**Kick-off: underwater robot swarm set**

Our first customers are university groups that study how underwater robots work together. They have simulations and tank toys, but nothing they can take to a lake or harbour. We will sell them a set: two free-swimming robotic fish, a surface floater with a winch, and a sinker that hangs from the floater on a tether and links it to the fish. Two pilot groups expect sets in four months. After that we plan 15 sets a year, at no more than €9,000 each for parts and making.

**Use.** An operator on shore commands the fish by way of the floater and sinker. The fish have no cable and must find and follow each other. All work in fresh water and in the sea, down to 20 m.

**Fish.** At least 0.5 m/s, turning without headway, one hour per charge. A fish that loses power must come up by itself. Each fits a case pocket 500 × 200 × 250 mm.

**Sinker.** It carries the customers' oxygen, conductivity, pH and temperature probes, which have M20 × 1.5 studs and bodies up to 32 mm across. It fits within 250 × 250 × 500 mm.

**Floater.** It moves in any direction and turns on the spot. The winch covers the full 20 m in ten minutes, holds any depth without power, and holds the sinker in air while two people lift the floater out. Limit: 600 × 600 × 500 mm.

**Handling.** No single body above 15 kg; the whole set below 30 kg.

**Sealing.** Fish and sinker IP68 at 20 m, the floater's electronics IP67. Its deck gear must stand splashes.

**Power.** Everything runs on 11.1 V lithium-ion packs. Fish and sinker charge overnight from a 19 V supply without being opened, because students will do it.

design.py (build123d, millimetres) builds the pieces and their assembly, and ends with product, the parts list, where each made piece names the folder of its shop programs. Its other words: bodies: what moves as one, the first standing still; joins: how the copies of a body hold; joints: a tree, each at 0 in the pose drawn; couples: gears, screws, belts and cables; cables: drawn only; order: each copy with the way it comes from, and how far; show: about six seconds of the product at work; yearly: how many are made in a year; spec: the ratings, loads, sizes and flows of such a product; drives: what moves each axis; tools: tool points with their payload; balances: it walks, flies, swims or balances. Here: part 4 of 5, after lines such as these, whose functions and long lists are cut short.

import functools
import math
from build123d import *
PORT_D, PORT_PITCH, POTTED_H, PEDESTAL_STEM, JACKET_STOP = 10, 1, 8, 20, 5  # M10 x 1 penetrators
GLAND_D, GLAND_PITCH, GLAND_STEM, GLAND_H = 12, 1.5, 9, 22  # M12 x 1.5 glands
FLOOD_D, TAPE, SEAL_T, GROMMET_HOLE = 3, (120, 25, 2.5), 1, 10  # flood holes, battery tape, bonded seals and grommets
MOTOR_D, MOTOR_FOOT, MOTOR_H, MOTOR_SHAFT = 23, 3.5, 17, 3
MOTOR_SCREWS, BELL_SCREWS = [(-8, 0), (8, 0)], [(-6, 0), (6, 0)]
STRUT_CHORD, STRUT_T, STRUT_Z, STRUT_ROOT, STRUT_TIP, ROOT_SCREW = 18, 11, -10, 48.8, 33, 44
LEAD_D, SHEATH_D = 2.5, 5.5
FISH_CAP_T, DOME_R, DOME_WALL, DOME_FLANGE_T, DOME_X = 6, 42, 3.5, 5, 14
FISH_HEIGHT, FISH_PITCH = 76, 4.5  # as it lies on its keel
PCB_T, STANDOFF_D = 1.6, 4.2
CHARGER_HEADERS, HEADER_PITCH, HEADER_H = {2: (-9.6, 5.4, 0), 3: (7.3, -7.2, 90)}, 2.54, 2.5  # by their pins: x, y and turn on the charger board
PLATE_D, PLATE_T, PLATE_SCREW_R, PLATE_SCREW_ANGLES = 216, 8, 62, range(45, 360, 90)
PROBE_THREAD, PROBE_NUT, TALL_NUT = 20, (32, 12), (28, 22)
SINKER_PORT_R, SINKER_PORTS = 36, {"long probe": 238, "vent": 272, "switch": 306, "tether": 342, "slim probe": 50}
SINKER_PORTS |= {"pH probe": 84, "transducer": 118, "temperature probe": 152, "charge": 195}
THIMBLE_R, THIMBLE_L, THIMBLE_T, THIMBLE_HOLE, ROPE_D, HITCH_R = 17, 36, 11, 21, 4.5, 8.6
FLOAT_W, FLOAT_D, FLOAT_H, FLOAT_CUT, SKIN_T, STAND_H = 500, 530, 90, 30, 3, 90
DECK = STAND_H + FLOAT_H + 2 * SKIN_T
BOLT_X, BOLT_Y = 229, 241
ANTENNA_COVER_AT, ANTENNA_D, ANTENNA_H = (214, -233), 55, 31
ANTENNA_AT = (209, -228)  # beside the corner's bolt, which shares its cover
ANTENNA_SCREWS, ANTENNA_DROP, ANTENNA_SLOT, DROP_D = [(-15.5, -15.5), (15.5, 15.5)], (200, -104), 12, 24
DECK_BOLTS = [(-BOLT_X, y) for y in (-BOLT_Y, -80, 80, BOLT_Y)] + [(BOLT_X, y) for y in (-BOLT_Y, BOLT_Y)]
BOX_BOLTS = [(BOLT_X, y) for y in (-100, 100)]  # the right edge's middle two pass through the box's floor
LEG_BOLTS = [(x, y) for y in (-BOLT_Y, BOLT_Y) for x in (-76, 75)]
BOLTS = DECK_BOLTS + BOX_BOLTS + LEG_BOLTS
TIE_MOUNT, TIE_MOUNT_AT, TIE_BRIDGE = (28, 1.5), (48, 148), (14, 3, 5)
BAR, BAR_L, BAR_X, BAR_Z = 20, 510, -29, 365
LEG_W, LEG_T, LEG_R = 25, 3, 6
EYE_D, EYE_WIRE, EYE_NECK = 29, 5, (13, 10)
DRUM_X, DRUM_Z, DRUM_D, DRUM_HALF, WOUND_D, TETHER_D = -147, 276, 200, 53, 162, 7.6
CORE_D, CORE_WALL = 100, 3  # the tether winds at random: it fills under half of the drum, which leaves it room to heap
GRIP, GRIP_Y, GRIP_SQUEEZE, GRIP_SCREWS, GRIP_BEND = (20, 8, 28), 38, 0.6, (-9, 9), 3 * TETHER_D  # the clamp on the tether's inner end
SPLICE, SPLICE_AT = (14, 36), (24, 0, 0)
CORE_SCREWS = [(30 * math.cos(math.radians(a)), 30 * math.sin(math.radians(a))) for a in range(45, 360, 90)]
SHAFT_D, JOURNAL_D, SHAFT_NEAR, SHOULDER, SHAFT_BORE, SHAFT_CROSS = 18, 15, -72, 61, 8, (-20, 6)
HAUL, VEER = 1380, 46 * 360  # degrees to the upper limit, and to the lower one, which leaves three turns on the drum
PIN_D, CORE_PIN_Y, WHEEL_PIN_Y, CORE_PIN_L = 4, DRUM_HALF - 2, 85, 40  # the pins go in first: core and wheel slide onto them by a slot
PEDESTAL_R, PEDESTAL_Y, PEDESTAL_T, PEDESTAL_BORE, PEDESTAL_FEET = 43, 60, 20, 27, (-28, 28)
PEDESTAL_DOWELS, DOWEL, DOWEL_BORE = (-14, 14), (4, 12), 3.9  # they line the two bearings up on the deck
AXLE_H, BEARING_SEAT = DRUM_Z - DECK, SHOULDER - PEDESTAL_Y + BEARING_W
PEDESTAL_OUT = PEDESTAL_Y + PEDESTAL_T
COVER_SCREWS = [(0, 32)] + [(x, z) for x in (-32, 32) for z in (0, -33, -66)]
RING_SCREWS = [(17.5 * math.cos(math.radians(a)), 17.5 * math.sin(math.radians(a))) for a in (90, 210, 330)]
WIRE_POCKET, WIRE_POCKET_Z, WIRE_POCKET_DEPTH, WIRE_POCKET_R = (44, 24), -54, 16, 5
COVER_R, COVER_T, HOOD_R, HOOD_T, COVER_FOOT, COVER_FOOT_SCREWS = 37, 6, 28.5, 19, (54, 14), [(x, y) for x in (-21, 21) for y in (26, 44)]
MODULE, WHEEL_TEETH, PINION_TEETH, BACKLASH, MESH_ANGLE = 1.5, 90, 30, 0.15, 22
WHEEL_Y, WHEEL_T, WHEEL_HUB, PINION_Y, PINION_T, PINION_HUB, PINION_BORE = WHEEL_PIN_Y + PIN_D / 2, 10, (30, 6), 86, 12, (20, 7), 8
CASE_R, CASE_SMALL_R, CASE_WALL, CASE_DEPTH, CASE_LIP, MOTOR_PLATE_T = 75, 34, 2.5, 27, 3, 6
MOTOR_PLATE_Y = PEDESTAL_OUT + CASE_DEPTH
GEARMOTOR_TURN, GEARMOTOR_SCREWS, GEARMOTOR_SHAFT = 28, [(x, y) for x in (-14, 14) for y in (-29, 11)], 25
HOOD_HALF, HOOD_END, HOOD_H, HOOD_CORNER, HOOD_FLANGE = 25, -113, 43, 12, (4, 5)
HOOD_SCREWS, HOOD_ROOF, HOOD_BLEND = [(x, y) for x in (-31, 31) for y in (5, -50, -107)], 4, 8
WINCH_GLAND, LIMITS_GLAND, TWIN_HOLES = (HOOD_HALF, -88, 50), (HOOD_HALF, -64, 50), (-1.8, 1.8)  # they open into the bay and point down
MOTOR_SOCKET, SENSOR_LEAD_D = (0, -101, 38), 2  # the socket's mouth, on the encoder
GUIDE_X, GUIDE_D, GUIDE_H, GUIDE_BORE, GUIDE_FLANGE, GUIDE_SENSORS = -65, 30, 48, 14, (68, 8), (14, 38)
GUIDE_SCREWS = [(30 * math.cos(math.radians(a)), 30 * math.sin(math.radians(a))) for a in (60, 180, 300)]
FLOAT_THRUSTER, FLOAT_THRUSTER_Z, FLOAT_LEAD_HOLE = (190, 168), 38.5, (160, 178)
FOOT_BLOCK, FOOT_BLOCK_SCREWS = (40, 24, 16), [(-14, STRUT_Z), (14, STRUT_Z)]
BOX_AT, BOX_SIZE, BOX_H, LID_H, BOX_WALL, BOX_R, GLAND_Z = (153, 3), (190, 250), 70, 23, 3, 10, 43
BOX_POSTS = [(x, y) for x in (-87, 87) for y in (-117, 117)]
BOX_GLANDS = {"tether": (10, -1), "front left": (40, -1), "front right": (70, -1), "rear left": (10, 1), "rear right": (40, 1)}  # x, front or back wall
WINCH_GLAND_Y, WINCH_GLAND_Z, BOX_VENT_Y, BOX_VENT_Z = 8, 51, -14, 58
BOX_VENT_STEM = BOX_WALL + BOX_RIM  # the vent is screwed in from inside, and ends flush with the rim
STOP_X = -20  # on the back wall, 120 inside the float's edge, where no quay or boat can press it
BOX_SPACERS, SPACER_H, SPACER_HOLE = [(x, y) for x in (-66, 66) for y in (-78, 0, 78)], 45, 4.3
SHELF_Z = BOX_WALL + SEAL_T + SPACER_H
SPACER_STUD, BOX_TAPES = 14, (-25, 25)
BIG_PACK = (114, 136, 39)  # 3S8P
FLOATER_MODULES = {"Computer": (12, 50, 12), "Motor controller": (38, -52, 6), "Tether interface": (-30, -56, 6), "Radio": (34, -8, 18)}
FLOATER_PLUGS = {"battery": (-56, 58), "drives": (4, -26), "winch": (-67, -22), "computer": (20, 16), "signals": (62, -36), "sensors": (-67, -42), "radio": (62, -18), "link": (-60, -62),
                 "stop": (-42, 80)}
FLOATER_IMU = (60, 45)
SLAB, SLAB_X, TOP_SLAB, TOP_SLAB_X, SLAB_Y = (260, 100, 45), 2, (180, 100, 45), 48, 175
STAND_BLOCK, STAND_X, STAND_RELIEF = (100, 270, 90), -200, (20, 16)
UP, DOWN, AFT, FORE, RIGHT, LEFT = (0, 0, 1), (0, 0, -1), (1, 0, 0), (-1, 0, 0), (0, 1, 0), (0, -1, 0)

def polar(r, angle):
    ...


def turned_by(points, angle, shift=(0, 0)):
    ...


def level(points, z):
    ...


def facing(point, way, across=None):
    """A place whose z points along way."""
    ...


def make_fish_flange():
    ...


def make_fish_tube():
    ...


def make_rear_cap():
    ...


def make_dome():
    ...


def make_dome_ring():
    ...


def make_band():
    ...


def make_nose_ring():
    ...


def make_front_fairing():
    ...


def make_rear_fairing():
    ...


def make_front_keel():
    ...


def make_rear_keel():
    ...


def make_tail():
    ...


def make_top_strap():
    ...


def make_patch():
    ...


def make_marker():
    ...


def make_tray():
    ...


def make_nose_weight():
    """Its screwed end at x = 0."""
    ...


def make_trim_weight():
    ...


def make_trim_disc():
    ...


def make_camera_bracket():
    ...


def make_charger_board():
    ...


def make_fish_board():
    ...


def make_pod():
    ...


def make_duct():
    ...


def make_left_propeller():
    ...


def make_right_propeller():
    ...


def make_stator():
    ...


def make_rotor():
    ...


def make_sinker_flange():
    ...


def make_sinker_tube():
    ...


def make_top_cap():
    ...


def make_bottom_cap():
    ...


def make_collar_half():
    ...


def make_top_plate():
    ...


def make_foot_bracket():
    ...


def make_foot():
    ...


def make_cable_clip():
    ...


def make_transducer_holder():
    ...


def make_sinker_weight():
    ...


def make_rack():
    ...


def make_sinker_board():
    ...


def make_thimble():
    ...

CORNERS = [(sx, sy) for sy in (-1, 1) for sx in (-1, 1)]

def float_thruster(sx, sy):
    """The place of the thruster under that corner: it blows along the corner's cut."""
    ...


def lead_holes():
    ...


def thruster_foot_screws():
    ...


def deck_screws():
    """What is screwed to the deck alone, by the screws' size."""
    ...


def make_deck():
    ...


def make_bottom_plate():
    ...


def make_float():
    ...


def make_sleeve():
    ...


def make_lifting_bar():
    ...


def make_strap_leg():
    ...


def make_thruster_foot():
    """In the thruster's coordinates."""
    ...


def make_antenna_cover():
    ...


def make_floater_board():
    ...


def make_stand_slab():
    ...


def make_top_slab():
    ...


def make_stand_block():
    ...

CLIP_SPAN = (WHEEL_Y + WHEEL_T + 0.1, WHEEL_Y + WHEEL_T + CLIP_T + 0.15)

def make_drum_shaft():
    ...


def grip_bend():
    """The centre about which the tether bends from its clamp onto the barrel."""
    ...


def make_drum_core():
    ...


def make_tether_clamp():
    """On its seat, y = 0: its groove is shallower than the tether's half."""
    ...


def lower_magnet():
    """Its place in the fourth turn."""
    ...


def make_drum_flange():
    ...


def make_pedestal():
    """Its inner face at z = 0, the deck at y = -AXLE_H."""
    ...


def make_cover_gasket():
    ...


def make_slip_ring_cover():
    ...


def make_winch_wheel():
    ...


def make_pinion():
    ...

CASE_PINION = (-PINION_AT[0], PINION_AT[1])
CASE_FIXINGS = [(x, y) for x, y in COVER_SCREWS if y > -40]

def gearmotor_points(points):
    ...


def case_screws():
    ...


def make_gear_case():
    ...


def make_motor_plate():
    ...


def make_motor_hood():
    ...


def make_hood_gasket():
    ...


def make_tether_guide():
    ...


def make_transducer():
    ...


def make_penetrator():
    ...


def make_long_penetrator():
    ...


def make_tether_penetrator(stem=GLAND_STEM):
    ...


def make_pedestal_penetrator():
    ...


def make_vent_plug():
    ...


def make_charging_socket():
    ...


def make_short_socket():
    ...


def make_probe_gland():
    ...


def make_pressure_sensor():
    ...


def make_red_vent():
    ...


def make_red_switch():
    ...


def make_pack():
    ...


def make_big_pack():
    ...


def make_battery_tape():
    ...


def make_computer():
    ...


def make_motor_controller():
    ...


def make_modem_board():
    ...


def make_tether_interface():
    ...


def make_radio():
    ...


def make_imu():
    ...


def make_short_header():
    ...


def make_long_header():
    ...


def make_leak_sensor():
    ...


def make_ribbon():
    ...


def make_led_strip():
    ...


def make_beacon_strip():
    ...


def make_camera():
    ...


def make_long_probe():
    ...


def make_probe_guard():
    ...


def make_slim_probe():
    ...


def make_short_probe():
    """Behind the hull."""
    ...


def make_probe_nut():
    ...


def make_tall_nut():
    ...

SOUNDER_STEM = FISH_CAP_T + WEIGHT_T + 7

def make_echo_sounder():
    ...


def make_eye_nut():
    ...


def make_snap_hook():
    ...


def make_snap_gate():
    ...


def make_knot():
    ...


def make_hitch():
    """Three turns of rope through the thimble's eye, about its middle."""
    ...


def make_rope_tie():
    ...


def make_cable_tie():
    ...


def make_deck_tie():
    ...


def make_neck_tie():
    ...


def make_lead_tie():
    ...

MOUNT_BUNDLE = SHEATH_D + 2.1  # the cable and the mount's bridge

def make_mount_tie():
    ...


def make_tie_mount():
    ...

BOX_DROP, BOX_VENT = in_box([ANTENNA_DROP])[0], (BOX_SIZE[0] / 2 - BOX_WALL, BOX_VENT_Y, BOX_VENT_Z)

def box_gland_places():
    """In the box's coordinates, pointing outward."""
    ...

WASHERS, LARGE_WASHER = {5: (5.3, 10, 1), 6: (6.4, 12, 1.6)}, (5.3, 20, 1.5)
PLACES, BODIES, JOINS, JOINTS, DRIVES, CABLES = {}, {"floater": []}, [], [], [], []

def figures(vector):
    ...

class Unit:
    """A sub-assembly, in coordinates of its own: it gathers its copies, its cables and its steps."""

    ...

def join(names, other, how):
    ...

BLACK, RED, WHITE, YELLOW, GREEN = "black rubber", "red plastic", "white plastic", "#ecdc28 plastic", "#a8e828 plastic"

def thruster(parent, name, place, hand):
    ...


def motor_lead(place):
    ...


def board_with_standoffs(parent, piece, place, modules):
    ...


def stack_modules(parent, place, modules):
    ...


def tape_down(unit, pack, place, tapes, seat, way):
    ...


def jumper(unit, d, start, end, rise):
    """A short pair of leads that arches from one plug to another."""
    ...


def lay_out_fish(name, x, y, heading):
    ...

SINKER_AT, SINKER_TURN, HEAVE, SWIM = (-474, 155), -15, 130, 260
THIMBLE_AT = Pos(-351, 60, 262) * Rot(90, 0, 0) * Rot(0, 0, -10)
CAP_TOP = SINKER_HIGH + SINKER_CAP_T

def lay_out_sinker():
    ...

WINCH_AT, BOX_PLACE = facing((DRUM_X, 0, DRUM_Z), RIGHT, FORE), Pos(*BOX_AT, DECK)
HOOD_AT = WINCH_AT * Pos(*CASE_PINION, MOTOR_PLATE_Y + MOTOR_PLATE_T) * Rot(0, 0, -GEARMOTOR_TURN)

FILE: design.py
def lay_out_winch(parent):
    """Its far side has the gears and the motor, its near side the slip ring."""
    winch = parent.part("winch", WINCH_AT)
    near, far = Rot(0, 180, 0), Location()
    shaft = winch.put("Drum shaft", body="drum")
    join(winch.put("Core pin", facing((-CORE_PIN_L / 2, 0, CORE_PIN_Y), AFT), AFT, 60, "drum"), shaft, "press")
    core = winch.put("Drum core", way=DOWN, travel=140, body="drum")
    for side in (-1, 1):
        winch.fasten("Drum flange", [(0, 0, side * DRUM_HALF)], (0, 0, side), 70, "drum")
        winch.fasten("Tapping screw 3.5x13", level(CORE_SCREWS, side * (DRUM_HALF + SKIN_T)), (0, 0, side), body="drum")
    for side, word, end in ((-1, "near", near), (1, "far", far)):
        stand = winch.part(f"{word} pedestal", end * Pos(0, 0, PEDESTAL_Y))
        pedestal, seat = stand.put("Pedestal"), Pos(0, 0, SHOULDER - PEDESTAL_Y)
        inner, outer = stand.copy("Bearing inner ring", seat, "drum"), stand.copy("Bearing outer ring", seat)
        stand.step([inner, outer], DOWN)
        dowels = stand.fasten("Dowel 4x12", [(x, DOWEL[1] - SKIN_T - AXLE_H, PEDESTAL_T / 2) for x in PEDESTAL_DOWELS], LEFT)
        join([outer, *dowels], pedestal, "press")
        winch.fit(stand, (0, 0, side))  # by a sleeve on the inner ring, through the pedestal's bore
        join(inner, shaft, "press")

    front = winch.part("slip ring", near * Pos(0, 0, PEDESTAL_OUT))
    rotor = front.copy("Slip ring rotor", Location(), "drum")
    front.step([front.copy("Slip ring", Location()), rotor], UP)
    join(rotor, shaft, "glue")  # its leads are fed through the shaft to the core's opening; silicone seals the bore, and peels out
    front.fasten("Button screw M3x8", level(RING_SCREWS, 2.5), UP)
    front.fasten("Pedestal penetrator", [(PEDESTAL_R, WIRE_POCKET_Z, -PEDESTAL_T / 2)], AFT)  # its cable is joined to the slip ring in the open pocket
    front.put("Cover gasket", way=UP)
    front.put("Slip ring cover", way=UP)
    front.fasten("Button screw M3x12", level(COVER_SCREWS, COVER_T - 1), UP)
    winch.steps += front.steps

    join(winch.put("Wheel pin", facing((-WHEEL_HUB[0] / 2, 0, WHEEL_PIN_Y), AFT), AFT, 80, "drum"), shaft, "press")
    winch.put("Gear case", Pos(0, 0, PEDESTAL_OUT), UP)
    winch.fasten("Button screw M3x10", level(CASE_FIXINGS, PEDESTAL_OUT + CASE_WALL), UP)
    wheel = winch.put("Winch wheel", Pos(0, 0, WHEEL_Y), UP, body="drum")
    winch.put("E-clip 12", Pos(0, 0, CLIP_SPAN[0]), body="drum", path=[[25 * v for v in winch.way(FORE)], [40 * v for v in winch.way(UP)]])
    lid, face = MOTOR_PLATE_Y, MOTOR_PLATE_Y + MOTOR_PLATE_T
    drive = winch.part("drive")
    plate = drive.put("Motor plate", Pos(0, 0, lid))
    join(drive.put("Shaft seal", Pos(*CASE_PINION, lid), DOWN), plate, "press")
    mount, mesh = Pos(*CASE_PINION, face), Rot(0, 0, -MESH_ANGLE)
    motor, output = drive.copy("Gearmotor", mount * Rot(0, 0, -GEARMOTOR_TURN)), drive.copy("Gearmotor shaft", mount * mesh, "pinion")
    drive.step([motor, output], UP)
    drive.fasten("Bonded seal", level(gearmotor_points(GEARMOTOR_SCREWS), lid), DOWN)
    drive.fasten("Button screw M4x12", level(gearmotor_points(GEARMOTOR_SCREWS), lid - SEAL_T), DOWN)
    pinion = drive.put("Pinion", Pos(*CASE_PINION, PINION_Y) * mesh, DOWN, body="pinion")
    flat = turned_by([(PINION_BORE / 2 - 1 + 6, 0)], -MESH_ANGLE, CASE_PINION)
    drive.fasten("Set screw M4x6", level(flat, PINION_Y + PINION_T + PINION_HUB[1] / 2), (*polar(1, -MESH_ANGLE), 0), body="pinion")  # on the flat, with threadlocker
    winch.fit(drive, UP)
    winch.fasten("Tapping screw 2.9x13", level(case_screws(), face), UP)

    JOINTS.extend([{"name": "winch", "type": "hinge", "on": "floater", "moves": "drum", "at": winch.point((0, 0, 0)), "axis": RIGHT, "range": [-HAUL, VEER]},
                   {"name": "winch pinion", "type": "hinge", "on": "floater", "moves": "pinion", "at": winch.point((*CASE_PINION, lid)), "axis": RIGHT}])
    DRIVES.append({"joint": "winch", "by": [motor, output], "rated": 7.5, "peak": 12, "speed": 36, "brake": True})  # no brake is fitted: the worm locks itself
    return winch, core, {"follows": "winch pinion", "drive": "winch", "ratio": -WHEEL_TEETH / PINION_TEETH, "between": [pinion, wheel]}


def close_hood(floater):
    """The motor is plugged in, and the limit sensors' leads are joined to the winch cable in the bay, before the hood goes on."""
    drive = floater.part("winch motor", HOOD_AT)
    drive.put("Hood gasket", way=UP)
    hood = drive.part("hood")
    hood.put("Motor hood")
    for piece, at in (("Gland", WINCH_GLAND), ("Twin gland", LIMITS_GLAND)):
        hood.put(piece, facing(at, AFT, UP), AFT)
        hood.put("Thin nut M12", facing(Vector(at) - Vector(CASE_WALL, 0, 0), FORE, UP), path=[[15 * v for v in hood.way(FORE)], [80 * v for v in hood.way(DOWN)]])
    drive.fit(hood, UP)
    drive.fasten("Button screw M3x10", level(HOOD_SCREWS, HOOD_FLANGE[1]), UP)
    floater.steps += drive.steps


def wind_tether(scene, core):
    """The tether's free end comes up through the guide, is clamped in the core and spliced to the slip ring's leads through the barrel's opening."""
    drum = Unit("drum", WINCH_AT, "drum")
    drum.put("Limit magnet", lower_magnet(), FORE, 110)  # paid out to the guide, it stops the winch with three turns left
    drum.put("Tether clamp", Pos(0, GRIP_Y, SHAFT_CROSS[0]), RIGHT, 70)
    drum.fasten("Tapping screw 3.5x19", [(0, GRIP_Y + GRIP[1], SHAFT_CROSS[0] + z) for z in GRIP_SCREWS], RIGHT, 70)
    join(drum.put("Tether splice", Pos(SPLICE_AT), AFT, 90), core, "snap")
    drum.put("Tether coil", in_place="wound")
    scene.steps += drum.steps

    z, bend, end, x = SHAFT_CROSS[0], grip_bend(), (GRIP[0] / 2 + 4, GRIP_Y - GRIP_SQUEEZE / 2), SPLICE_AT[0]
    drum.cable(TETHER_D, YELLOW, (*end, z), (0, end[1], z), (-GRIP[0], end[1], z), bend + Vector(*polar(GRIP_BEND, 100)))
    drum.cable(2.5, WHITE, (*end, z), (22, 34.5, z), (*polar(CORE_D / 2 - 10.5, 45), z), (34.5, 20, z), (36, 12, z), (34, 4, z + 2), (x + 4, 0.5, z + 9), (x + 1.5, 0, -2), (x + 1.5, 0, 6))
    drum.cable(2.5, WHITE, (x - 1.5, 0, 6), (x - 1.5, 0, -2), (x - 2, 0, z + 8), (x - 5.5, 0, z + 1.5), (9, 0, z), (2, 0, z - 2.5), (0, 0, z - 10), (0, 0, z - 25), (0, 0, -PEDESTAL_OUT + 18))


def lay_out_box(deck):
    box = deck.part("box", BOX_PLACE)
    case = box.put("Box", way=UP)
    box.fasten("Long penetrator", [(*BOX_DROP, BOX_WALL)], UP, 90)
    box.fasten("Thin nut M10", [(*BOX_DROP, 0)], DOWN)
    for name, place in box_gland_places().items():
        out = (place * Pos(UP)).position - place.position
        gland, nut = {"tether": "Tether penetrator", "stop": "Stop button"}.get(name, "Gland"), "Thin nut M10" if name == "tether" else "Thin nut M12"
        box.fasten(gland, [place.position], tuple(out))
        box.put(nut, facing(place.position - out * BOX_WALL, -out, UP), path=[[18 * v for v in box.way(-out)], [0, 0, 60]])
    box.fasten("Box vent", [BOX_VENT], FORE)
    box.fasten("Bonded seal", level(BOX_SPACERS, BOX_WALL), UP, 100)
    box.fasten("Spacer", level(BOX_SPACERS, BOX_WALL + SEAL_T), UP, 100)
    box.fasten("Lock nut M4", level(BOX_SPACERS, -SKIN_T), DOWN)
    tape_down(box, "Floater battery", Pos(0, 0, BOX_WALL + TAPE[2]), [facing((x, 0, BOX_WALL), UP, RIGHT) for x in BOX_TAPES], case, UP)
    shelf = Pos(0, 0, SHELF_Z)
    card, board = board_with_standoffs(box, "Floater board", shelf, FLOATER_MODULES)
    join(card.put("Inertial module", Pos(*FLOATER_IMU, PCB_T), UP), board, "solder")
    box.fit(card, UP)
    box.fasten("Button screw M4x10", level(BOX_SPACERS, SHELF_Z + PCB_T), UP)
    stack_modules(box, shelf, FLOATER_MODULES)
    deck.steps += box.steps

    card.at = box.at * shelf
    plug = {name: Vector(x, y, PCB_T + (10.5 if name in ("battery", "drives") else 4.2)) for name, (x, y) in FLOATER_PLUGS.items()}
    on = {name: Vector(x, y, high + PCB_T + 1) for name, (x, y, high) in FLOATER_MODULES.items()}
    low, wall = GLAND_Z - SHELF_Z, BOX_SIZE[1] / 2 - 8
    card.pair(3, AFT, (-40, BIG_PACK[1] / 2, -25), (-42, 88, -22), (-46, 99, -5), (-50, 94, 15), (-54, 74, 23), plug["battery"])
    jumper(card, 2.5, plug["drives"], on["Motor controller"] + Vector(-16, 0, 0), 8)
    jumper(card, 1.2, plug["signals"], on["Motor controller"] + Vector(16, 0, 0), 8)
    jumper(card, 1.2, plug["radio"], on["Radio"] + Vector(18, 0, 0), 6)
    jumper(card, 1.2, plug["link"], on["Tether interface"] + Vector(-18, 0, 0), 8)
    jumper(card, 1.6, plug["computer"], on["Computer"] + Vector(-10, -24.5, 8), 4)
    socket = on["Computer"] + Vector(-53, -18, 5.7), on["Tether interface"] + Vector(0, -20, 7)
    card.cable(3, BLUE, socket[0], socket[0] - Vector(8, 0, 0), (-59, 26, 22), (-62, 10, 24), (-62, -30, 26), (-59, -68, 22), (-52, -92, 17), (-39, -97, 15), socket[1] - Vector(0, 10, 0), socket[1])
    card.pair(1, AFT, (STOP_X, BOX_SIZE[1] / 2 - 16, low), (STOP_X - 1, 102, low + 2), (-27, 95, 6), (-35, 88, 13), (-41, 82, 11.5), plug["stop"])
    card.cable(3, YELLOW, *[(BOX_GLANDS["tether"][0], y, low) for y in (-BOX_SIZE[1] / 2 - JACKET_STOP, 1 - wall)], (6, -104, 0), (-2, -90, 12), (-10, -66, 21), (-20, -46, 20), on["Tether interface"] + Vector(0, 15, 5.4))
    for k, (name, (x, side)) in enumerate(list(BOX_GLANDS.items())[1:]):
        way = [(x, -104, 0), (x - 4 * k, -88, 12)] if side < 0 else [(x + 6, 104, 0), (56 + 2 * k, 92, 12), (52 + 4 * k, 50, 22), (54 + 3 * k, -10, 24), (56, -50, 20)]
        card.cable(LEAD_D, BLACK, (x, side * wall, low), *way, on["Motor controller"] + Vector(*[(-6, -16), (6, -16), (16, -8), (16, 8)][k], 0.3))
    entry = Vector(8 - BOX_SIZE[0] / 2, WINCH_GLAND_Y, WINCH_GLAND_Z - SHELF_Z)
    card.cable(2.5, BLACK, entry, (-81, 2, 4), (-80, -14, 6), (-71, -22, 6))
    card.cable(1.6, WHITE, entry, (-80, 4, 9), (-76, -20, 17), (-69, -38, 13), plug["sensors"])
    drop = Vector(BOX_DROP)
    card.cable(2.5, BLACK, (drop.X, drop.Y, BOX_WALL - SHELF_Z), (drop.X, drop.Y, -25), (drop.X + 1, drop.Y + 8, 5), (48, -70, 24), (42, -35, 25), on["Radio"] + Vector(0, -16, 0.3))


def lay_out_floater():
    floater = Unit("floater")
    floor = STAND_H + SKIN_T
    plate = floater.put("Bottom plate", Pos(0, 0, STAND_H))
    floater.fasten("Grommet", level(lead_holes(), floor), DOWN)
    guide = floater.part("guide", Pos(GUIDE_X, 0, floor))
    guide.put("Tether guide")
    guide.fasten("Reed sensor", [(0, GUIDE_D / 2, z) for z in GUIDE_SENSORS], RIGHT)
    floater.fit(guide, UP)
    floater.fasten("Button screw M3x10", level(turned_by(GUIDE_SCREWS, 0, (GUIDE_X, 0)), STAND_H), DOWN)
    for sx, sy in CORNERS:
        name = f"{'front' if sy < 0 else 'rear'} {'left' if sx < 0 else 'right'} propeller"
        unit = thruster(floater, name, float_thruster(sx, sy), sx * sy)
        unit.put("Thruster foot", way=LEFT)
        unit.fasten("Tapping screw 2.2x9.5", [(0, -ROOT_SCREW, STRUT_Z - FOOT_BLOCK[1] / 2)], DOWN)
        floater.fit(unit, DOWN)
    floater.fasten("Tapping screw 3.5x13", level(thruster_foot_screws(), floor), UP)
    floater.put("Float", Pos(0, 0, floor), UP, 110)
    floater.fasten("Sleeve", level(BOLTS, STAND_H), UP, 110)  # the foam grips them

    deck, under = floater.part("deck"), DECK - SKIN_T
    sheet = deck.put("Deck", Pos(0, 0, under))
    deck.fasten("Grommet", level(lead_holes(), under), UP)
    winch, core, gears = lay_out_winch(deck)
    deck.fit(winch, UP)
    screws = deck_screws()
    deck.fasten("Washer M5", level(screws[5], under), DOWN)
    deck.fasten("Button screw M5x16", level(screws[5], under - WASHERS[5][2]), DOWN)
    cover = screws[4][:len(COVER_FOOT_SCREWS)]
    deck.fasten("Socket screw M4x20", level(cover, DECK + COVER_FOOT[1] - 5), UP, 130)
    deck.fasten("Lock nut M4", level(cover, under), DOWN)
    lay_out_box(deck)
    join(deck.put("Antenna", Pos(*ANTENNA_AT, DECK), UP), sheet, "glue")
    mount = deck.put("Tie mount", Pos(*TIE_MOUNT_AT, DECK), UP)
    join(mount, sheet, "glue")
    floater.fit(deck, UP)
    washer = WASHERS[6][2]
    floater.fasten("Washer M6", level(DECK_BOLTS, DECK), UP)
    floater.fasten("Socket screw M6x110", level(DECK_BOLTS, DECK + washer), UP, 130)
    floater.fasten("Bolt seal", level(BOX_BOLTS, DECK + BOX_WALL), UP, 100)
    floater.fasten("Socket screw M6x110", level(BOX_BOLTS, DECK + BOX_WALL + SEAL_T), UP, 190)
    floater.fasten("Washer M6", level(DECK_BOLTS + BOX_BOLTS, STAND_H), DOWN)
    floater.fasten("Lock nut M6", level(DECK_BOLTS + BOX_BOLTS, STAND_H - washer), DOWN)
    floater.put("Antenna cover", Pos(*ANTENNA_COVER_AT, DECK), UP)
    floater.fasten("Tapping screw 2.9x9.5", level(screws[2.9], under), DOWN, 120)
    close_hood(floater)

    frame, ends = floater.part("lifting frame"), [(BAR_X, y) for y in (-BOLT_Y, BOLT_Y)]
    frame.put("Lifting bar", Pos(BAR_X, 0, BAR_Z + BAR / 2))
    for _, y in ends:
        frame.put("Strap leg", Pos(0, y, DECK + LEG_T / 2), DOWN)
    frame.fasten("Washer M6", level(ends, BAR_Z - LEG_T), DOWN)
    frame.fasten("Button screw M6x35", level(ends, BAR_Z - LEG_T - washer), DOWN)
    frame.fasten("Washer M6", level(ends, BAR_Z + BAR), UP)
    frame.step([frame.copy("Eye nut", Pos(*end, BAR_Z + BAR + washer)) for end in ends], UP)  # with threadlocker
    floater.fit(frame, UP, 220)
    washer = LARGE_WASHER[2]
    floater.fasten("Large washer", level(LEG_BOLTS, STAND_H), DOWN)
    floater.fasten("Socket screw M5x110", level(LEG_BOLTS, STAND_H - washer), DOWN, 130)
    floater.fasten("Large washer", level(LEG_BOLTS, DECK + LEG_T), UP)
    floater.fasten("Lock nut M5", level(LEG_BOLTS, DECK + LEG_T + washer), UP)

    wire_floater(floater, mount)  # every cable is led through its gland and joined before the box is shut
    floater.put("Box lid", BOX_PLACE * Pos(0, 0, BOX_H), UP)
    floater.fasten("Lid screw", level(turned_by(BOX_POSTS, 0, BOX_AT), DECK + BOX_H + LID_H), UP)
    return floater, plate, core, gears


DECK_TIES = [(110, -174, 197), (54, -167, 197)]  # on the yellow cable
LEAD_TIE = Vector(-72, -164, DECK + 4)  # on the black one

def wire_floater(floater, mount):
    gland = {name: BOX_PLACE * place for name, place in box_gland_places().items()}
    through = lambda name, start=-8: [(gland[name] * Pos(0, 0, z)).position for z in (start, 12, GLAND_H)]
    lying, z = DECK + 3, DECK + GLAND_Z
    outlet = Vector(DRUM_X + PEDESTAL_R, -PEDESTAL_Y - PEDESTAL_T / 2, DRUM_Z + WIRE_POCKET_Z)
    floater.cable(TETHER_D, YELLOW, *through("tether", JACKET_STOP), (165, -163, z - 4), (163, -180, 211), (147, -184, 199), *DECK_TIES, (0, -163, 196), (-33, -157, 195), (-44, -128, 199),
                  (-47, -96, 213), (-60, -75, 221), *[outlet + Vector(x, 0, 0) for x in (GLAND_H, 12, JACKET_STOP)])
    floater.cable(2.5, WHITE, outlet + Vector(JACKET_STOP, 0, 0), outlet - Vector(8, 0, 0), outlet - Vector(24, 0, 0), (DRUM_X + 4, -78, 228), (DRUM_X, -89, 245), (DRUM_X, -90, DRUM_Z - 11))
    ties = [facing(point, FORE, (0, -2, -1)) * Pos(SHEATH_D / 2, 0) for point in DECK_TIES]
    for tie in ties:
        floater.put("Deck tie", tie, in_place="tied")
    mounted = Vector(*TIE_MOUNT_AT, DECK + TIE_BRIDGE[2] + SHEATH_D / 2)
    join(floater.put("Mount tie", facing(mounted, FORE, UP) * Pos((SHEATH_D - MOUNT_BUNDLE) / 2, 0), in_place="tied"), mount, "tie")
    floater.put("Lead tie", facing(LEAD_TIE, FORE, (0, 1, 1)), in_place="tied")
    held = lambda point: [point + Vector(x, 0, 0) for x in (10, 0, -10)]
    routes = {"front left": [(195, -165, z - 6), (188, -184, 206), (165, -192, 194), *[(tie * Pos(TETHER_D / 2, 0)).position for tie in ties], (-10, -171, lying), *held(LEAD_TIE), (-136, -163, 192), (-165, -146, 196), (-188, -158, 198),
                             (-192, -186, 202), (-176, -196, 210), (-162, -184, 207)],
              "front right": [(224, -162, z - 4), (222, -176, 212), (206, -174, 200), (186, -168, 206), (168, -173, 210)],
              "rear left": [(160, 168, z - 6), (144, 181, 206), (122, 176, 193), (100, 161, lying), (78, 150, 192), *held(mounted), (14, 153, 190), (-14, 174, lying), (-45, 188, lying), (-75, 188, lying),
                            (-105, 183, 194), (-135, 178, 208), (-154, 178, 208)],
              "rear right": [(192, 166, z - 2), (182, 180, 222), (166, 180, 212)]}
    for (sx, sy), (name, route) in zip(CORNERS, routes.items()):
        x, y = sx * FLOAT_LEAD_HOLE[0], sy * FLOAT_LEAD_HOLE[1]
        floater.cable(SHEATH_D, BLACK, *through(name), *route, (x, y, DECK + 7), (x, y, DECK - 5), (x, y, 130), (x, y, STAND_H - 3))
        lead = motor_lead(float_thruster(sx, sy))
        floater.cable(LEAD_D, BLACK, *lead, (sx * 207, sy * 149, 75), (sx * 203, sy * 140, 82), (sx * 188, sy * 138, 84), (sx * 172, sy * 146, 82), (sx * 162, sy * 164, 75), (sx * 160, sy * 175, 78), (x, y, STAND_H - 3))
    on_hood = lambda *p: (HOOD_AT * Pos(*p)).position
    entry = lambda at, up=0: [on_hood(at[0] + x, at[1], at[2] + up) for x in (GLAND_H + 6, GLAND_H, 12, -GLAND_STEM)]
    floater.cable(SHEATH_D, BLACK, *through("winch"), (22, 11, 234), (8, 18, 218), (0, 34, 199), (-10, 56, 190.5), (-34, 75, lying), (-64, 86, lying), (-90, 104, lying), (-104, 130, 190), (-100, 152, 194),
                  (-85, 162, 200), *entry(WINCH_GLAND))
    (x, y, z), (_, limits_y, _) = WINCH_GLAND, LIMITS_GLAND
    floater.cable(2.5, WHITE, *[on_hood(*p) for p in ((x - GLAND_STEM, y, z), (10, y - 1, z + 1), (3, y - 6, z + 1.5), (0, y - 11.5, z - 3), Vector(MOTOR_SOCKET) + Vector(0, 0, 3), MOTOR_SOCKET)])
    for height, up in zip(GUIDE_SENSORS, TWIN_HOLES):
        start = Vector(GUIDE_X, GUIDE_D / 2 + 14, STAND_H + SKIN_T + height)
        rise = [start + Vector(0, 6, 0), start + Vector(up, 14 - up, 7), (GUIDE_X + up, 46 - up, 160), (GUIDE_X + up, 48, 180), (GUIDE_X + up - 2, 58, 190), (-76 + up, 74, 188), (-100 + up, 98 - up, 187.5)]
        back = [on_hood(x - GLAND_STEM - 2 - 11 * s, (y + limits_y) / 2 + 1 + 11 * c, z + up) for c, s in (polar(1, a) for a in range(30, 181, 50))]
        floater.cable(SENSOR_LEAD_D, BLACK, start, *rise, (-116 + up, 130, 190), (-112 + up, 154 + up, 206), (-96, 162.5 + up, 219.5), *entry(LIMITS_GLAND, up), *back, on_hood(x - GLAND_STEM, y + 2, z + up))
    drop, aerial = Vector(*ANTENNA_DROP, 174), Vector(*ANTENNA_AT, 174)
    along = (drop - aerial).normalized()
    floater.cable(2.5, BLACK, (*ANTENNA_AT, DECK), aerial + along * 2.5 + Vector(0, 0, 4), *[aerial + along * d for d in (12, 24)], *[drop - along * d for d in (24, 12)],
                  drop - along * 3 + Vector(0, 0, 1), (*ANTENNA_DROP, DECK - 7), (*ANTENNA_DROP, DECK + BOX_WALL))


SLACK = [(-78, -28, 56), (-100, -100, 52), (-122, -170, 53), (-148, -216, 51), (-176, -229, 32), (-221, -227, 11), (-263, -217, 5), (-302, -187, 5), (-334, -132, 5), (-348, -23, 10), (-352, 51, 35),
         (-346, 115, 55), (-348, 158, 60), (-352, 192, 62), (-328, 216, 82), (-281, 232, 120), (-261, 200, 148), (-269, 83, 150), (-267, -22, 128), (-261, -87, 100), (-263, -130, 72), (-282, -152, 45),
         (-318, -155, 24), (-351, -146, 18), (-382, -123, 18), (-404, -79, 30), (-403, -39, 50), (-380, -4, 66), (-344, 20, 76), (-306, 36, 72), (-290, 58, 76), (-311, 68, 102), (-340, 60, 145), (-360, 57, 186)]
RISE = [(-349, 56, 194), (-332, 32, 193), (-311, -2, 214), (-300, -13, 245), (-302, 8, 277), (-305, 44, 304), (-310, 68, 338), (-322, 92, 379), (-349, 136, 408), (-384, 182, 426), (-414, 188, 427), (-434, 161, 414)]
# The bridle's legs are equally long, and the tether's tail is longer than they are, so that the sinker hangs upright and its penetrator carries nothing.
LEFT_LEG = [(-326, 66, 304), (-340, 85, 350), (-352, 104, 396), (-367, 120, 423), (-392, 138, 434), (-426, 158, 438), (-462, 176, 436), (-498, 182, 423)]
RIGHT_LEG = [(-321, 52, 291), (-314, 42, 294)], [(-342, 129, 413), (-357, 166, 420), (-370, 182, 421), (-382, 169, 419), (-383, 136, 419)]  # before and after its ties
ROPE_TIES = [(-335, 60, 287), (-330, 60, 290)]
TIED_AT, NECK_TIES = (5, 6, 7), (-41, -48.5, -56)


def lay_out_tether(scene, sinker, knots):
    bridle = Unit("bridle", body="sinker")
    on_thimble = lambda *p: (THIMBLE_AT * Pos(*p)).position
    half = TETHER_D / 2
    loop = [(-half, -58), (-half, -40), (-9.5, -25), *(polar(THIMBLE_R, a) for a in range(200, -30, -44)), (9.5, -25), (half, -40), (half, -56)]
    gland = [sinker.point((*polar(SINKER_PORT_R, SINKER_PORTS["tether"]), z)) for z in (CAP_TOP + GLAND_H, CAP_TOP + 12, CAP_TOP + JACKET_STOP)]
    paid_out = [(DRUM_X + WOUND_D / 2 - half, 0, DRUM_Z), (GUIDE_X + 1, 0, DECK), (GUIDE_X, 0, 135), (GUIDE_X, 0, STAND_H), (GUIDE_X - 3, -7, 69), *SLACK]
    ties = []
    for k in TIED_AT:
        along = (Vector(RISE[k + 1]) - Vector(RISE[k - 1])).normalized()
        ties.append(facing(RISE[k], along, along.cross(Vector(-1, 1, 0))) * Pos(-ROPE_D / 2, 0))
    tied = lambda x: [(tie * Pos(x, 0, z)).position for tie in ties for z in (-4, 0, 4)]
    tail = [*RISE[:TIED_AT[0]], *tied(ROPE_D / 2), *RISE[TIED_AT[-1] + 1:]]
    for point in bridle.cable(TETHER_D, YELLOW, *paid_out, *[on_thimble(*p) for p in loop], *tail, *gland)[:len(paid_out) - 2]:
        point[0] = scene.body
    eye = on_thimble(0, THIMBLE_R - 2 + HITCH_R)
    lie = (Vector(SLACK[-2]) - Vector(SLACK[-3])).normalized() + (Vector(SLACK[-1]) - Vector(SLACK[-2])).normalized()
    bridle.put("Limit magnet", facing(SLACK[-2], lie), DOWN, 30)  # it stops the winch with the thimble just under the guide
    along = (Vector(ROPE_TIES[1]) - Vector(ROPE_TIES[0])).normalized()
    seizings = [facing(p, along, RIGHT) for p in ROPE_TIES]
    seized = lambda side: [eye + Vector(0, side * ROPE_D / 2, 0), *[(tie * Pos(side * ROPE_D / 2, 0)).position for tie in seizings]]
    bridle.cable(ROPE_D, GREEN, *seized(1), *LEFT_LEG, knots[0])
    bridle.cable(ROPE_D, GREEN, *seized(-1), *RIGHT_LEG[0], *tied(-half), *RIGHT_LEG[1], knots[1])
    thimble = bridle.put("Thimble", THIMBLE_AT, LEFT)
    join(bridle.put("Hitch", THIMBLE_AT, in_place="tied"), thimble, "linked")
    for k, y in enumerate(NECK_TIES):
        bridle.put("Neck tie", THIMBLE_AT * facing((0, y, 0), RIGHT, (1 if k % 2 else -1, 0, 0)), in_place="tied")
    for tie in ties:
        bridle.put("Cable tie", tie, in_place="tied")
    for tie in seizings:
        bridle.put("Rope tie", tie, in_place="tied")
    scene.steps += bridle.steps


def free_body(name, body, at, way, travel):
    JOINTS.insert(0, {"name": name, "type": "slide", "on": "floater", "moves": body, "at": list(at), "axis": figures(way), "range": [0, travel], "loose": True})


def lay_out():
    scene = Unit("set")
    floater, plate, core, gears = lay_out_floater()
    tops = [scene.put("Stand block", Pos(STAND_X, 0, 0))]
    for y in (-SLAB_Y, SLAB_Y):
        lower = scene.put("Stand slab", Pos(SLAB_X, y, 0), UP)
        tops.append(scene.put("Top slab", Pos(TOP_SLAB_X, y, SLAB[2]), UP))
        join(tops[-1], lower, "rests")
    scene.fit(floater, UP)
    JOINS.extend([plate, top, "rests"] for top in tops)
    sinker, knots = lay_out_sinker()
    scene.fit(sinker, UP)
    lay_out_tether(scene, sinker, knots)
    wind_tether(scene, core)
    free_body("sinker heave", "sinker", (*SINKER_AT, 0), UP, HEAVE)
    for name, x, y, heading, climb in (("right fish", -198, -401, -10, 65), ("left fish", -391, -335, 128, 8)):
        scene.fit(lay_out_fish(name, x, y, heading), UP, 220)
        ahead, up = polar(1, climb)
        free_body(f"{name} swim", name, (x, y, FISH_HEIGHT), (*polar(-ahead, heading), up), SWIM)
    return scene.steps, gears


def copies(name, piece):
    return [place * piece for place in PLACES[name]]


# ---------------------------------------------------------------- the pieces
ALUMINIUM, STAINLESS, ACETAL, NYLON = "aluminium 6061-T6", "stainless steel 316", "acetal (POM)", "PA12"
SHELL, DARK, GREY, BLUE, ANODISED = "#f1efe9 plastic", "#141414 plastic", "#7d8288 plastic", "#1f4f96 plastic", "#121214 anodised"
MADE = {
    "Fish tube": ("acrylic", "clear"), "Fish flange": (ALUMINIUM, ANODISED), "Rear cap": (ALUMINIUM, ANODISED), "Band": ("aluminium 5052-H32", "aluminium"),
    "Top strap": ("aluminium 5052-H32", "aluminium"), "Nose ring": (NYLON, SHELL), "Front fairing": (NYLON, SHELL), "Rear fairing": (NYLON, SHELL), "Front keel": (NYLON, SHELL),
    "Rear keel": (NYLON, SHELL), "Tail": (NYLON, SHELL), "Patch": (NYLON, "#3cc83c plastic"), "Marker disc": ("acrylic", "#f5782d plastic"), "Tray": (NYLON, "#98958c plastic"),
    "Camera bracket": (NYLON, GREY), "Nose weight": (STAINLESS, "black paint"), "Trim weight": (STAINLESS, "stainless steel"), "Fish board": ("FR4", "#1d5c38 plastic"),
    "Thruster pod": (NYLON, SHELL), "Thruster duct": (NYLON, SHELL), "Right propeller": (NYLON, BLUE), "Left propeller": (NYLON, BLUE),
    "Sinker tube": ("acrylic", "clear"), "Sinker flange": (ALUMINIUM, ANODISED), "Top cap": (ALUMINIUM, ANODISED), "Bottom cap": (ALUMINIUM, ANODISED), "Collar half": (NYLON, DARK),
    "Top plate": (ACETAL, DARK), "Foot bracket": (NYLON, GREY), "Foot": (NYLON, "#26262a plastic"), "Cable clip": (NYLON, SHELL), "Transducer holder": (NYLON, SHELL),
    "Sinker weight": (STAINLESS, "stainless steel"), "Rack": (NYLON, "#3c4040 plastic"), "Sinker board": ("FR4", "#1d5c38 plastic"), "Thimble": (NYLON, DARK),
    "Float": ("foam", "#93b9cf foam"), "Deck": ("acrylic", DARK), "Bottom plate": ("acrylic", DARK), "Sleeve": (ALUMINIUM, "aluminium"), "Lifting bar": ("aluminium 6063-T6", "aluminium"),
    "Strap leg": ("stainless steel 304", "stainless steel"), "Thruster foot": (NYLON, SHELL), "Antenna cover": (NYLON, SHELL), "Floater board": ("FR4", "#1d5c38 plastic"),
    "Drum shaft": (STAINLESS, "stainless steel"), "Drum core": (NYLON, DARK), "Drum flange": ("acrylic", DARK), "Pedestal": (ACETAL, DARK), "Slip ring cover": (NYLON, SHELL),
    "Cover gasket": ("foam", "#202020 foam"),
    "Winch wheel": (ACETAL, SHELL), "Pinion": ("stainless steel 303", "stainless steel"), "Gear case": (NYLON, "#c8cad2 plastic"), "Motor plate": (ACETAL, SHELL), "Motor hood": (NYLON, "#c8cad2 plastic"),
    "Tether guide": (ACETAL, SHELL), "Stand slab": ("foam", "#d24c7c foam"), "Top slab": ("foam", "#d24c7c foam"), "Stand block": ("foam", "#d24c7c foam"),
    "Dome ring": (STAINLESS, "stainless steel"), "Trim disc": (STAINLESS, "stainless steel"), "Tether clamp": (NYLON, DARK), "Hood gasket": ("foam", "#202020 foam"),
    "Charger board": ("FR4", "#1d5c38 plastic"),
}
CATALOGUE = {
    **{f"Socket screw {s}": f"ISO4762 {s}" for s in ("M2x6", "M3x10", "M3x16", "M3x30", "M4x20", "M5x110", "M6x110")},
    **{f"Button screw {s}": f"ISO7380 {s}" for s in ("M3x8", "M3x10", "M3x12", "M3x14", "M3x16", "M4x10", "M4x12", "M5x16", "M6x16", "M6x35")},
    **{f"Pan screw {s}": f"ISO7045 {s}" for s in ("M2x5", "M2.5x5")},
    **{f"Tapping screw {s}": f"TAPPING {s}" for s in ("2.2x6.5", "2.2x9.5", "2.9x9.5", "2.9x13", "2.9x19", "3.5x13", "3.5x19")},
    **{f"Lock nut {s}": f"ISO10511 {s}" for s in ("M4", "M5", "M6")}, **{f"Washer {s}": f"ISO7089 {s}" for s in ("M5", "M6")},
    "Thin nut M10": "ISO4035 M10x1", "Thin nut M12": "ISO4035 M12x1.5", "Set screw M4x6": "ISO4026 M4x6", "Hex screw M4x30": "ISO4017 M4x30",
    **{f"O-ring {s}": f"ORING {s}" for s in ("87x3", "97x3", "80x1.5", "88x1.5")}, **{f"Standoff M2.5x{s}": f"STANDOFF M2.5x{s}" for s in (6, 8, 12, 18)},
    "Dowel 4x12": "ISO2338 4x12", "E-clip 12": "DIN6799 12",
}


def thread(male, d, pitch, start, end):
    return {"male": male, "d": d, "pitch": pitch, "from": list(start), "to": list(end)}


def upright(male, d, pitch, points, z0, z1):
    return [thread(male, d, pitch, (*p, z0), (*p, z1)) for p in points]


def bought(name, material, finish, grams, threads=()):
    return {"bought": name, "material": material, "finish": finish, "grams": grams, **({"threads": list(threads)} if threads else {})}


MIDDLE, PCB = [(0, 0)], "#1d5c38 paint"
STEM = upright(True, PORT_D, PORT_PITCH, MIDDLE, 0, -FISH_CAP_T)
LONG_STEM = upright(True, PORT_D, PORT_PITCH, MIDDLE, 0, -GLAND_STEM)
PROBE_STUD, SHORT_STUD = (upright(True, PROBE_THREAD, 1.5, MIDDLE, 0, PLATE_T + nut[1]) for nut in (PROBE_NUT, TALL_NUT))
THRUSTER_MOTOR, GEARMOTOR, SLIP_RING = "flooded brushless outrunner motor 1806, 12 V 30 W, 650 rpm/V", "worm gear motor 5840, 12 V 15 W, 290:1, 18 rpm, 2.8 N m, D shaft 8 x 25, with quadrature encoder", "capsule slip ring 22 mm, 6 ways 2 A"
SNAP_HOOK, OXYGEN_PROBE = "snap hook 30 mm with spring wire gate", "dissolved oxygen probe 5 V with its guard"
TIE, THIN_TIE = (bought(f"cable tie {wide} mm", "PA6", DARK, grams) | {"flexible": True} for wide, grams in ((4.8, 0.5), (2.5, 0.2)))
BOUGHT = {
    "Thruster stator": bought(THRUSTER_MOTOR, "copper", DARK, 14, upright(False, 2, 0.4, MOTOR_SCREWS, 0, MOTOR_FOOT)),
    "Thruster rotor": bought(THRUSTER_MOTOR, STAINLESS, DARK, 12, upright(False, 2, 0.4, BELL_SCREWS, MOTOR_H, MOTOR_H - 3)),
    "Dome": bought("optical dome port 84 mm, flange 100 mm", "acrylic", "clear", 65),
    "Transducer": bought("potted acoustic modem transducer 28 kHz", "PA6", DARK, 85, upright(False, 4, 0.7, MIDDLE, 0, 8)),
    "Penetrator": bought("compression cable penetrator M10x1 with O-ring, for 2.5 mm cable, can be undone", ALUMINIUM, ANODISED, 9, STEM),
    "Small gland": bought("compression cable penetrator M10x1 with O-ring, for 5.5 mm cable", ALUMINIUM, ANODISED, 8, LONG_STEM),
    "Vent plug": bought("pressure relief vent 0.2 bar, M10x1 with O-ring, opens by a screw", ALUMINIUM, ANODISED, 9, STEM),
    "Charging socket": bought("two-pole bulkhead socket 24 V 3 A, long body with sealing cap, M10x1 with O-ring", ALUMINIUM, ANODISED, 14, STEM),
    "Short socket": bought("two-pole bulkhead socket 24 V 3 A with sealing cap, M10x1 with O-ring", ALUMINIUM, ANODISED, 9, STEM),
    "Long penetrator": bought("potted cable penetrator M10x1 with O-ring, 9 mm stem", ALUMINIUM, ANODISED, 5, LONG_STEM),
    "Tether penetrator": bought("potted cable penetrator M10x1 with O-ring, for 8 mm cable", ALUMINIUM, ANODISED, 10, LONG_STEM),
    "Pedestal penetrator": bought("potted cable penetrator M10x1 with O-ring, for 8 mm cable, 20 mm stem", ALUMINIUM, ANODISED, 12, upright(True, PORT_D, PORT_PITCH, MIDDLE, 0, -PEDESTAL_STEM)),
    "Pressure sensor": bought("depth sensor 30 bar, 5 V I2C, M10x1 with O-ring", ALUMINIUM, "#8e1c2c paint", 6, STEM),
    "Red vent": bought("pressure relief vent M10x1 with O-ring", ALUMINIUM, "#8e1c2c paint", 11, STEM), "Red switch": bought("sealed rotary switch 24 V 5 A, M10x1 with O-ring", ALUMINIUM, "#8e1c2c paint", 11, STEM),
    "Battery pack": bought("Li-ion battery 3S2P 11.1 V 5.2 Ah with protection board and thermistor", "PVC", "#2a3f78 plastic", 290),
    "Floater battery": bought("Li-ion battery 3S8P 11.1 V 20.8 Ah with protection board and thermistor", "PVC", "#2a3f78 plastic", 1150),
    "Battery tape": bought("self-adhesive hook-and-loop tape 25 mm, both halves", "PA6", DARK, 3),
    "Computer": bought("computer board Raspberry Pi 4 B, 5 V 4 W", "FR4", PCB, 46), "Motor controller": bought("four-channel reversible brushless ESC 12 V 4 x 12 A", "FR4", DARK, 11),
    "Modem board": bought("acoustic modem board 5 V 1.5 W", "FR4", PCB, 18), "Tether interface": bought("two-wire Ethernet tether interface board 12 V 2 W", "FR4", "#b0603c paint", 16),
    "Radio": bought("radio and satellite receiver board 5 V 1 W", "FR4", "#2c8cb4 paint", 16), "Inertial module": bought("nine-axis inertial module 5 V on a pin header", "FR4", "#8e2c2c paint", 3),
    **{f"Pin header 1x{pins}": bought(f"pin header 1 x {pins}, 2.54 pitch, 3 A", "PA6", DARK, 0.1) for pins in CHARGER_HEADERS},
    "Leak sensor": bought("leak sensor board 5 V", "FR4", PCB, 4), "Camera": bought("fisheye USB camera module 5 V", "ABS", DARK, 6),
    "Ribbon cable": bought("ribbon cable, 12 ways, with its two solder headers", "PET", "#dcdce4 plastic", 2) | {"flexible": True},
    "LED strip": bought("self-adhesive addressable RGB LED strip, 10 LEDs, 5 V 1.5 W", "FR4", SHELL, 3),
    "Beacon strip": bought("self-adhesive common-anode RGB LED strip, 10 LEDs, 5 V 1.5 W", "FR4", SHELL, 3),
    "Long probe": bought(OXYGEN_PROBE, "PVC", "#62666f plastic", 130, PROBE_STUD), "Slim probe": bought("conductivity probe 5 V", "PVC", "#62666f plastic", 95, PROBE_STUD),
    "Probe guard": bought(OXYGEN_PROBE, "PVC", DARK, 25), "Probe nut": bought("round nylon nut M20x1.5", "PA6", SHELL, 7, upright(False, PROBE_THREAD, 1.5, MIDDLE, 0, PROBE_NUT[1])),
    "Acidity probe": bought("pH probe 5 V", "PVC", "#62666f plastic", 45, SHORT_STUD), "Temperature probe": bought("temperature probe 5 V", "PVC", "#62666f plastic", 45, SHORT_STUD),
    "Tall nut": bought("round nylon nut M20x1.5, tall", "PA6", SHELL, 7, upright(False, PROBE_THREAD, 1.5, MIDDLE, 0, TALL_NUT[1])),
    "Echo sounder": bought("echo sounder 5 V, M10x1 stem with O-ring", "PVC", GREY, 55, upright(True, PORT_D, PORT_PITCH, MIDDLE, 0, -SOUNDER_STEM)),
    "Eye nut": bought("eye nut M6", STAINLESS, "stainless steel", 19, upright(False, 6, 1, MIDDLE, 0, EYE_NECK[1] - 0.5)),
    "Snap hook": bought(SNAP_HOOK, STAINLESS, "stainless steel", 2.4), "Snap gate": bought(SNAP_HOOK, STAINLESS, "stainless steel", 0.1) | {"flexible": True},
    "Rope knot": bought("knot in 4.5 mm polyester rope", "fabric", "#a8e828 fabric", 2), "Hitch": bought("hitch of 4.5 mm polyester rope", "fabric", "#a8e828 fabric", 2),
    "Cable tie": THIN_TIE, "Rope tie": THIN_TIE, "Lead tie": THIN_TIE, "Mount tie": THIN_TIE, "Neck tie": TIE, "Deck tie": TIE,
    "Tie mount": bought("self-adhesive cable tie mount 28 x 28", "PA6", "#dcd6b8 plastic", 1.5), "Tether splice": bought("gel-filled splice cap 14 x 36, waterproof", "PP", GREY, 5),
    "Tether coil": bought("neutrally buoyant tether cable 7.6 mm, 20 m wound", "TPU", YELLOW, 900),
    "Box": bought("junction box IP67 250 x 190, base, drilled", "ABS", "#c4c5c7 plastic", 380,
                  upright(False, 6, 1, BOX_POSTS, BOX_H, BOX_H - 16) + [thread(False, GLAND_D, 1, BOX_VENT, (BOX_SIZE[0] / 2, *BOX_VENT[1:]))]),
    "Box lid": bought("clear lid with gasket for junction box 250 x 190", "PC", "clear", 250), "Lid screw": bought("captive lid screw M6", "PA6", "#d8d9db plastic", 3, upright(True, 6, 1, MIDDLE, -LID_H, -LID_H - 12)),
    "Spacer": bought("hexagon spacer M4 x 45, male and female", STAINLESS, "stainless steel", 15, upright(True, 4, 0.7, MIDDLE, 0, -SPACER_STUD) + upright(False, 4, 0.7, MIDDLE, SPACER_H, SPACER_H - 10)),
    "Bonded seal": bought("bonded sealing washer M4 with NBR lip", STAINLESS, "stainless steel", 0.2),
    "Bolt seal": bought("bonded sealing washer M6 with NBR lip", STAINLESS, "stainless steel", 0.5),
    "Grommet": bought("push-in grommet for a 10 mm hole in 3 mm sheet", "rubber EPDM", "black rubber", 0.6),
    "Core pin": bought("slotted spring pin ISO 8752 4 x 40", "stainless spring steel 301", "stainless steel", 2.4),
    "Wheel pin": bought("slotted spring pin ISO 8752 4 x 30", "stainless spring steel 301", "stainless steel", 1.8),
    "Shaft seal": bought("radial shaft seal 8 x 14 x 4", "rubber NBR", "black rubber", 1), "Large washer": bought("large washer 5.3 x 20 x 1.5", STAINLESS, "stainless steel", 3.5),
    "Stop button": bought("latching stop button 24 V 3 A, normally closed, IP67, M12x1.5 with O-ring", "PA6", RED, 9, upright(True, GLAND_D, GLAND_PITCH, MIDDLE, 0, -16)),
    "Box vent": bought("membrane pressure vent IP67, M12x1 with O-ring", "PA6", "#8e1c2c plastic", 2, upright(True, GLAND_D, 1, MIDDLE, 0, -BOX_VENT_STEM)),
    "Antenna": bought("self-adhesive satellite and radio antenna 34 mm", "ABS", DARK, 25),
    "Slip ring": bought(SLIP_RING, "ABS", DARK, 14), "Slip ring rotor": bought(SLIP_RING, "ABS", DARK, 4),
    "Gearmotor": bought(GEARMOTOR, "zinc", "zinc steel", 340, upright(False, 4, 0.7, GEARMOTOR_SCREWS, 0, 7)), "Gearmotor shaft": bought(GEARMOTOR, STAINLESS, "stainless steel", 18),
    "Limit magnet": bought("ring magnet 10 x 7.4 x 14 in a shrunk sleeve", "PA6", YELLOW, 2),
    "Gland": bought("cable gland M12x1.5 with O-ring, for 3 to 7 mm", "PA6", DARK, 3, upright(True, GLAND_D, GLAND_PITCH, MIDDLE, 0, -GLAND_STEM)),
    "Twin gland": bought("cable gland M12x1.5 with O-ring, insert for two 2 mm leads", "PA6", DARK, 3, upright(True, GLAND_D, GLAND_PITCH, MIDDLE, 0, -GLAND_STEM)),
    "Reed sensor": bought("sealed reed sensor M6, normally closed, 24 V 0.5 A", "PA6", DARK, 3, upright(True, 6, 1, MIDDLE, 0, -7)),
    "Bearing inner ring": {"bought": "BEARING 6002", "material": "stainless steel 420"}, "Bearing outer ring": {"bought": "BEARING 6002", "material": "stainless steel 420"},
}
STANDARD_LOOKS = {"ORING": {"material": "rubber NBR", "finish": "black rubber"}}
PIECES = ({name: {"folder": name.lower().replace(" ", "_"), "material": material, "finish": finish} for name, (material, finish) in MADE.items()} | BOUGHT
          | {name: {"bought": part} | STANDARD_LOOKS.get(part.split()[0], {"material": STAINLESS, "finish": "stainless steel"}) for name, part in CATALOGUE.items()})

ORDER, WINCH_GEARS = lay_out()

if __name__ == "__main__":
    assembly = Compound(children=[
        *copies("Fish tube", make_fish_tube()),  # Fish tube
        *copies("Fish flange", make_fish_flange()),  # Fish flange
        *copies("Rear cap", make_rear_cap()),  # Rear cap
        *copies("Band", make_band()),  # Band
        *copies("Top strap", make_top_strap()),  # Top strap
        *copies("Nose ring", make_nose_ring()),  # Nose ring
        *copies("Front fairing", make_front_fairing()),  # Front fairing
        *copies("Rear fairing", make_rear_fairing()),  # Rear fairing
        *copies("Front keel", make_front_keel()),  # Front keel
        *copies("Rear keel", make_rear_keel()),  # Rear keel
        *copies("Tail", make_tail()),  # Tail
        *copies("Patch", make_patch()),  # Patch
        *copies("Marker disc", make_marker()),  # Marker disc
        *copies("Tray", make_tray()),  # Tray
        *copies("Camera bracket", make_camera_bracket()),  # Camera bracket
        *copies("Nose weight", make_nose_weight()),  # Nose weight
        *copies("Trim weight", make_trim_weight()),  # Trim weight
        *copies("Fish board", make_fish_board()),  # Fish board
        *copies("Charger board", make_charger_board()),  # Charger board
        *copies("Thruster pod", make_pod()),  # Thruster pod
        *copies("Thruster duct", make_duct()),  # Thruster duct
        *copies("Right propeller", make_right_propeller()),  # Right propeller
        *copies("Left propeller", make_left_propeller()),  # Left propeller
        *copies("Sinker tube", make_sinker_tube()),  # Sinker tube
        *copies("Sinker flange", make_sinker_flange()),  # Sinker flange
        *copies("Top cap", make_top_cap()),  # Top cap
        *copies("Bottom cap", make_bottom_cap()),  # Bottom cap
        *copies("Collar half", make_collar_half()),  # Collar half
        *copies("Top plate", make_top_plate()),  # Top plate
        *copies("Foot bracket", make_foot_bracket()),  # Foot bracket
        *copies("Foot", make_foot()),  # Foot
        *copies("Cable clip", make_cable_clip()),  # Cable clip
        *copies("Transducer holder", make_transducer_holder()),  # Transducer holder
        *copies("Sinker weight", make_sinker_weight()),  # Sinker weight
        *copies("Rack", make_rack()),  # Rack
        *copies("Sinker board", make_sinker_board()),  # Sinker board
        *copies("Thimble", make_thimble()),  # Thimble
        *copies("Float", make_float()),  # Float
        *copies("Deck", make_deck()),  # Deck
        *copies("Bottom plate", make_bottom_plate()),  # Bottom plate
        *copies("Sleeve", make_sleeve()),  # Sleeve
        *copies("Lifting bar", make_lifting_bar()),  # Lifting bar
        *copies("Strap leg", make_strap_leg()),  # Strap leg
        *copies("Thruster foot", make_thruster_foot()),  # Thruster foot
        *copies("Antenna cover", make_antenna_cover()),  # Antenna cover
        *copies("Floater board", make_floater_board()),  # Floater board
        *copies("Drum shaft", make_drum_shaft()),  # Drum shaft
        *copies("Drum core", make_drum_core()),  # Drum core
        *copies("Drum flange", make_drum_flange()),  # Drum flange
        *copies("Pedestal", make_pedestal()),  # Pedestal
        *copies("Slip ring cover", make_slip_ring_cover()),  # Slip ring cover
        *copies("Cover gasket", make_cover_gasket()),  # Cover gasket
        *copies("Winch wheel", make_winch_wheel()),  # Winch wheel
        *copies("Pinion", make_pinion()),  # Pinion
        *copies("Gear case", make_gear_case()),  # Gear case
        *copies("Motor plate", make_motor_plate()),  # Motor plate
        *copies("Motor hood", make_motor_hood()),  # Motor hood
        *copies("Tether guide", make_tether_guide()),  # Tether guide
        *copies("Stand slab", make_stand_slab()),  # Stand slab
        *copies("Top slab", make_top_slab()),  # Top slab
        *copies("Stand block", make_stand_block()),  # Stand block
        *copies("Dome ring", make_dome_ring()),  # Dome ring
        *copies("Trim disc", make_trim_disc()),  # Trim disc
        *copies("Tether clamp", make_tether_clamp()),  # Tether clamp
        *copies("Hood gasket", make_hood_gasket()),  # Hood gasket
        *copies("Thruster stator", make_stator()),  # Thruster stator
        *copies("Thruster rotor", make_rotor()),  # Thruster rotor
        *copies("Dome", make_dome()),  # Dome
        *copies("Transducer", make_transducer()),  # Transducer
        *copies("Penetrator", make_penetrator()),  # Penetrator
        *copies("Small gland", make_probe_gland()),  # Small gland
        *copies("Vent plug", make_vent_plug()),  # Vent plug
        *copies("Charging socket", make_charging_socket()),  # Charging socket
        *copies("Short socket", make_short_socket()),  # Short socket
        *copies("Long penetrator", make_long_penetrator()),  # Long penetrator
        *copies("Tether penetrator", make_tether_penetrator()),  # Tether penetrator
        *copies("Pedestal penetrator", make_pedestal_penetrator()),  # Pedestal penetrator
        *copies("Pressure sensor", make_pressure_sensor()),  # Pressure sensor
        *copies("Red vent", make_red_vent()),  # Red vent
        *copies("Red switch", make_red_switch()),  # Red switch
        *copies("Battery pack", make_pack()),  # Battery pack
        *copies("Floater battery", make_big_pack()),  # Floater battery
        *copies("Battery tape", make_battery_tape()),  # Battery tape
        *copies("Computer", make_computer()),  # Computer
        *copies("Motor controller", make_motor_controller()),  # Motor controller
        *copies("Modem board", make_modem_board()),  # Modem board
        *copies("Tether interface", make_tether_interface()),  # Tether interface
        *copies("Radio", make_radio()),  # Radio
        *copies("Inertial module", make_imu()),  # Inertial module
        *copies("Pin header 1x2", make_short_header()),  # Pin header 1x2
        *copies("Pin header 1x3", make_long_header()),  # Pin header 1x3
        *copies("Leak sensor", make_leak_sensor()),  # Leak sensor
        *copies("Camera", make_camera()),  # Camera
        *copies("Ribbon cable", make_ribbon()),  # Ribbon cable
        *copies("LED strip", make_led_strip()),  # LED strip
        *copies("Beacon strip", make_beacon_strip()),  # Beacon strip
        *copies("Long probe", make_long_probe()),  # Long probe
        *copies("Slim probe", make_slim_probe()),  # Slim probe
        *copies("Probe guard", make_probe_guard()),  # Probe guard
        *copies("Probe nut", make_probe_nut()),  # Probe nut
        *copies("Acidity probe", make_short_probe()),  # Acidity probe
        *copies("Temperature probe", make_short_probe()),  # Temperature probe
        *copies("Tall nut", make_tall_nut()),  # Tall nut
        *copies("Echo sounder", make_echo_sounder()),  # Echo sounder
        *copies("Eye nut", make_eye_nut()),  # Eye nut
        *copies("Snap hook", make_snap_hook()),  # Snap hook
        *copies("Snap gate", make_snap_gate()),  # Snap gate
        *copies("Rope knot", make_knot()),  # Rope knot
        *copies("Hitch", make_hitch()),  # Hitch
        *copies("Cable tie", make_cable_tie()),  # Cable tie
        *copies("Neck tie", make_neck_tie()),  # Neck tie
        *copies("Deck tie", make_deck_tie()),  # Deck tie
        *copies("Rope tie", make_rope_tie()),  # Rope tie
        *copies("Lead tie", make_lead_tie()),  # Lead tie
        *copies("Mount tie", make_mount_tie()),  # Mount tie
        *copies("Tie mount", make_tie_mount()),  # Tie mount
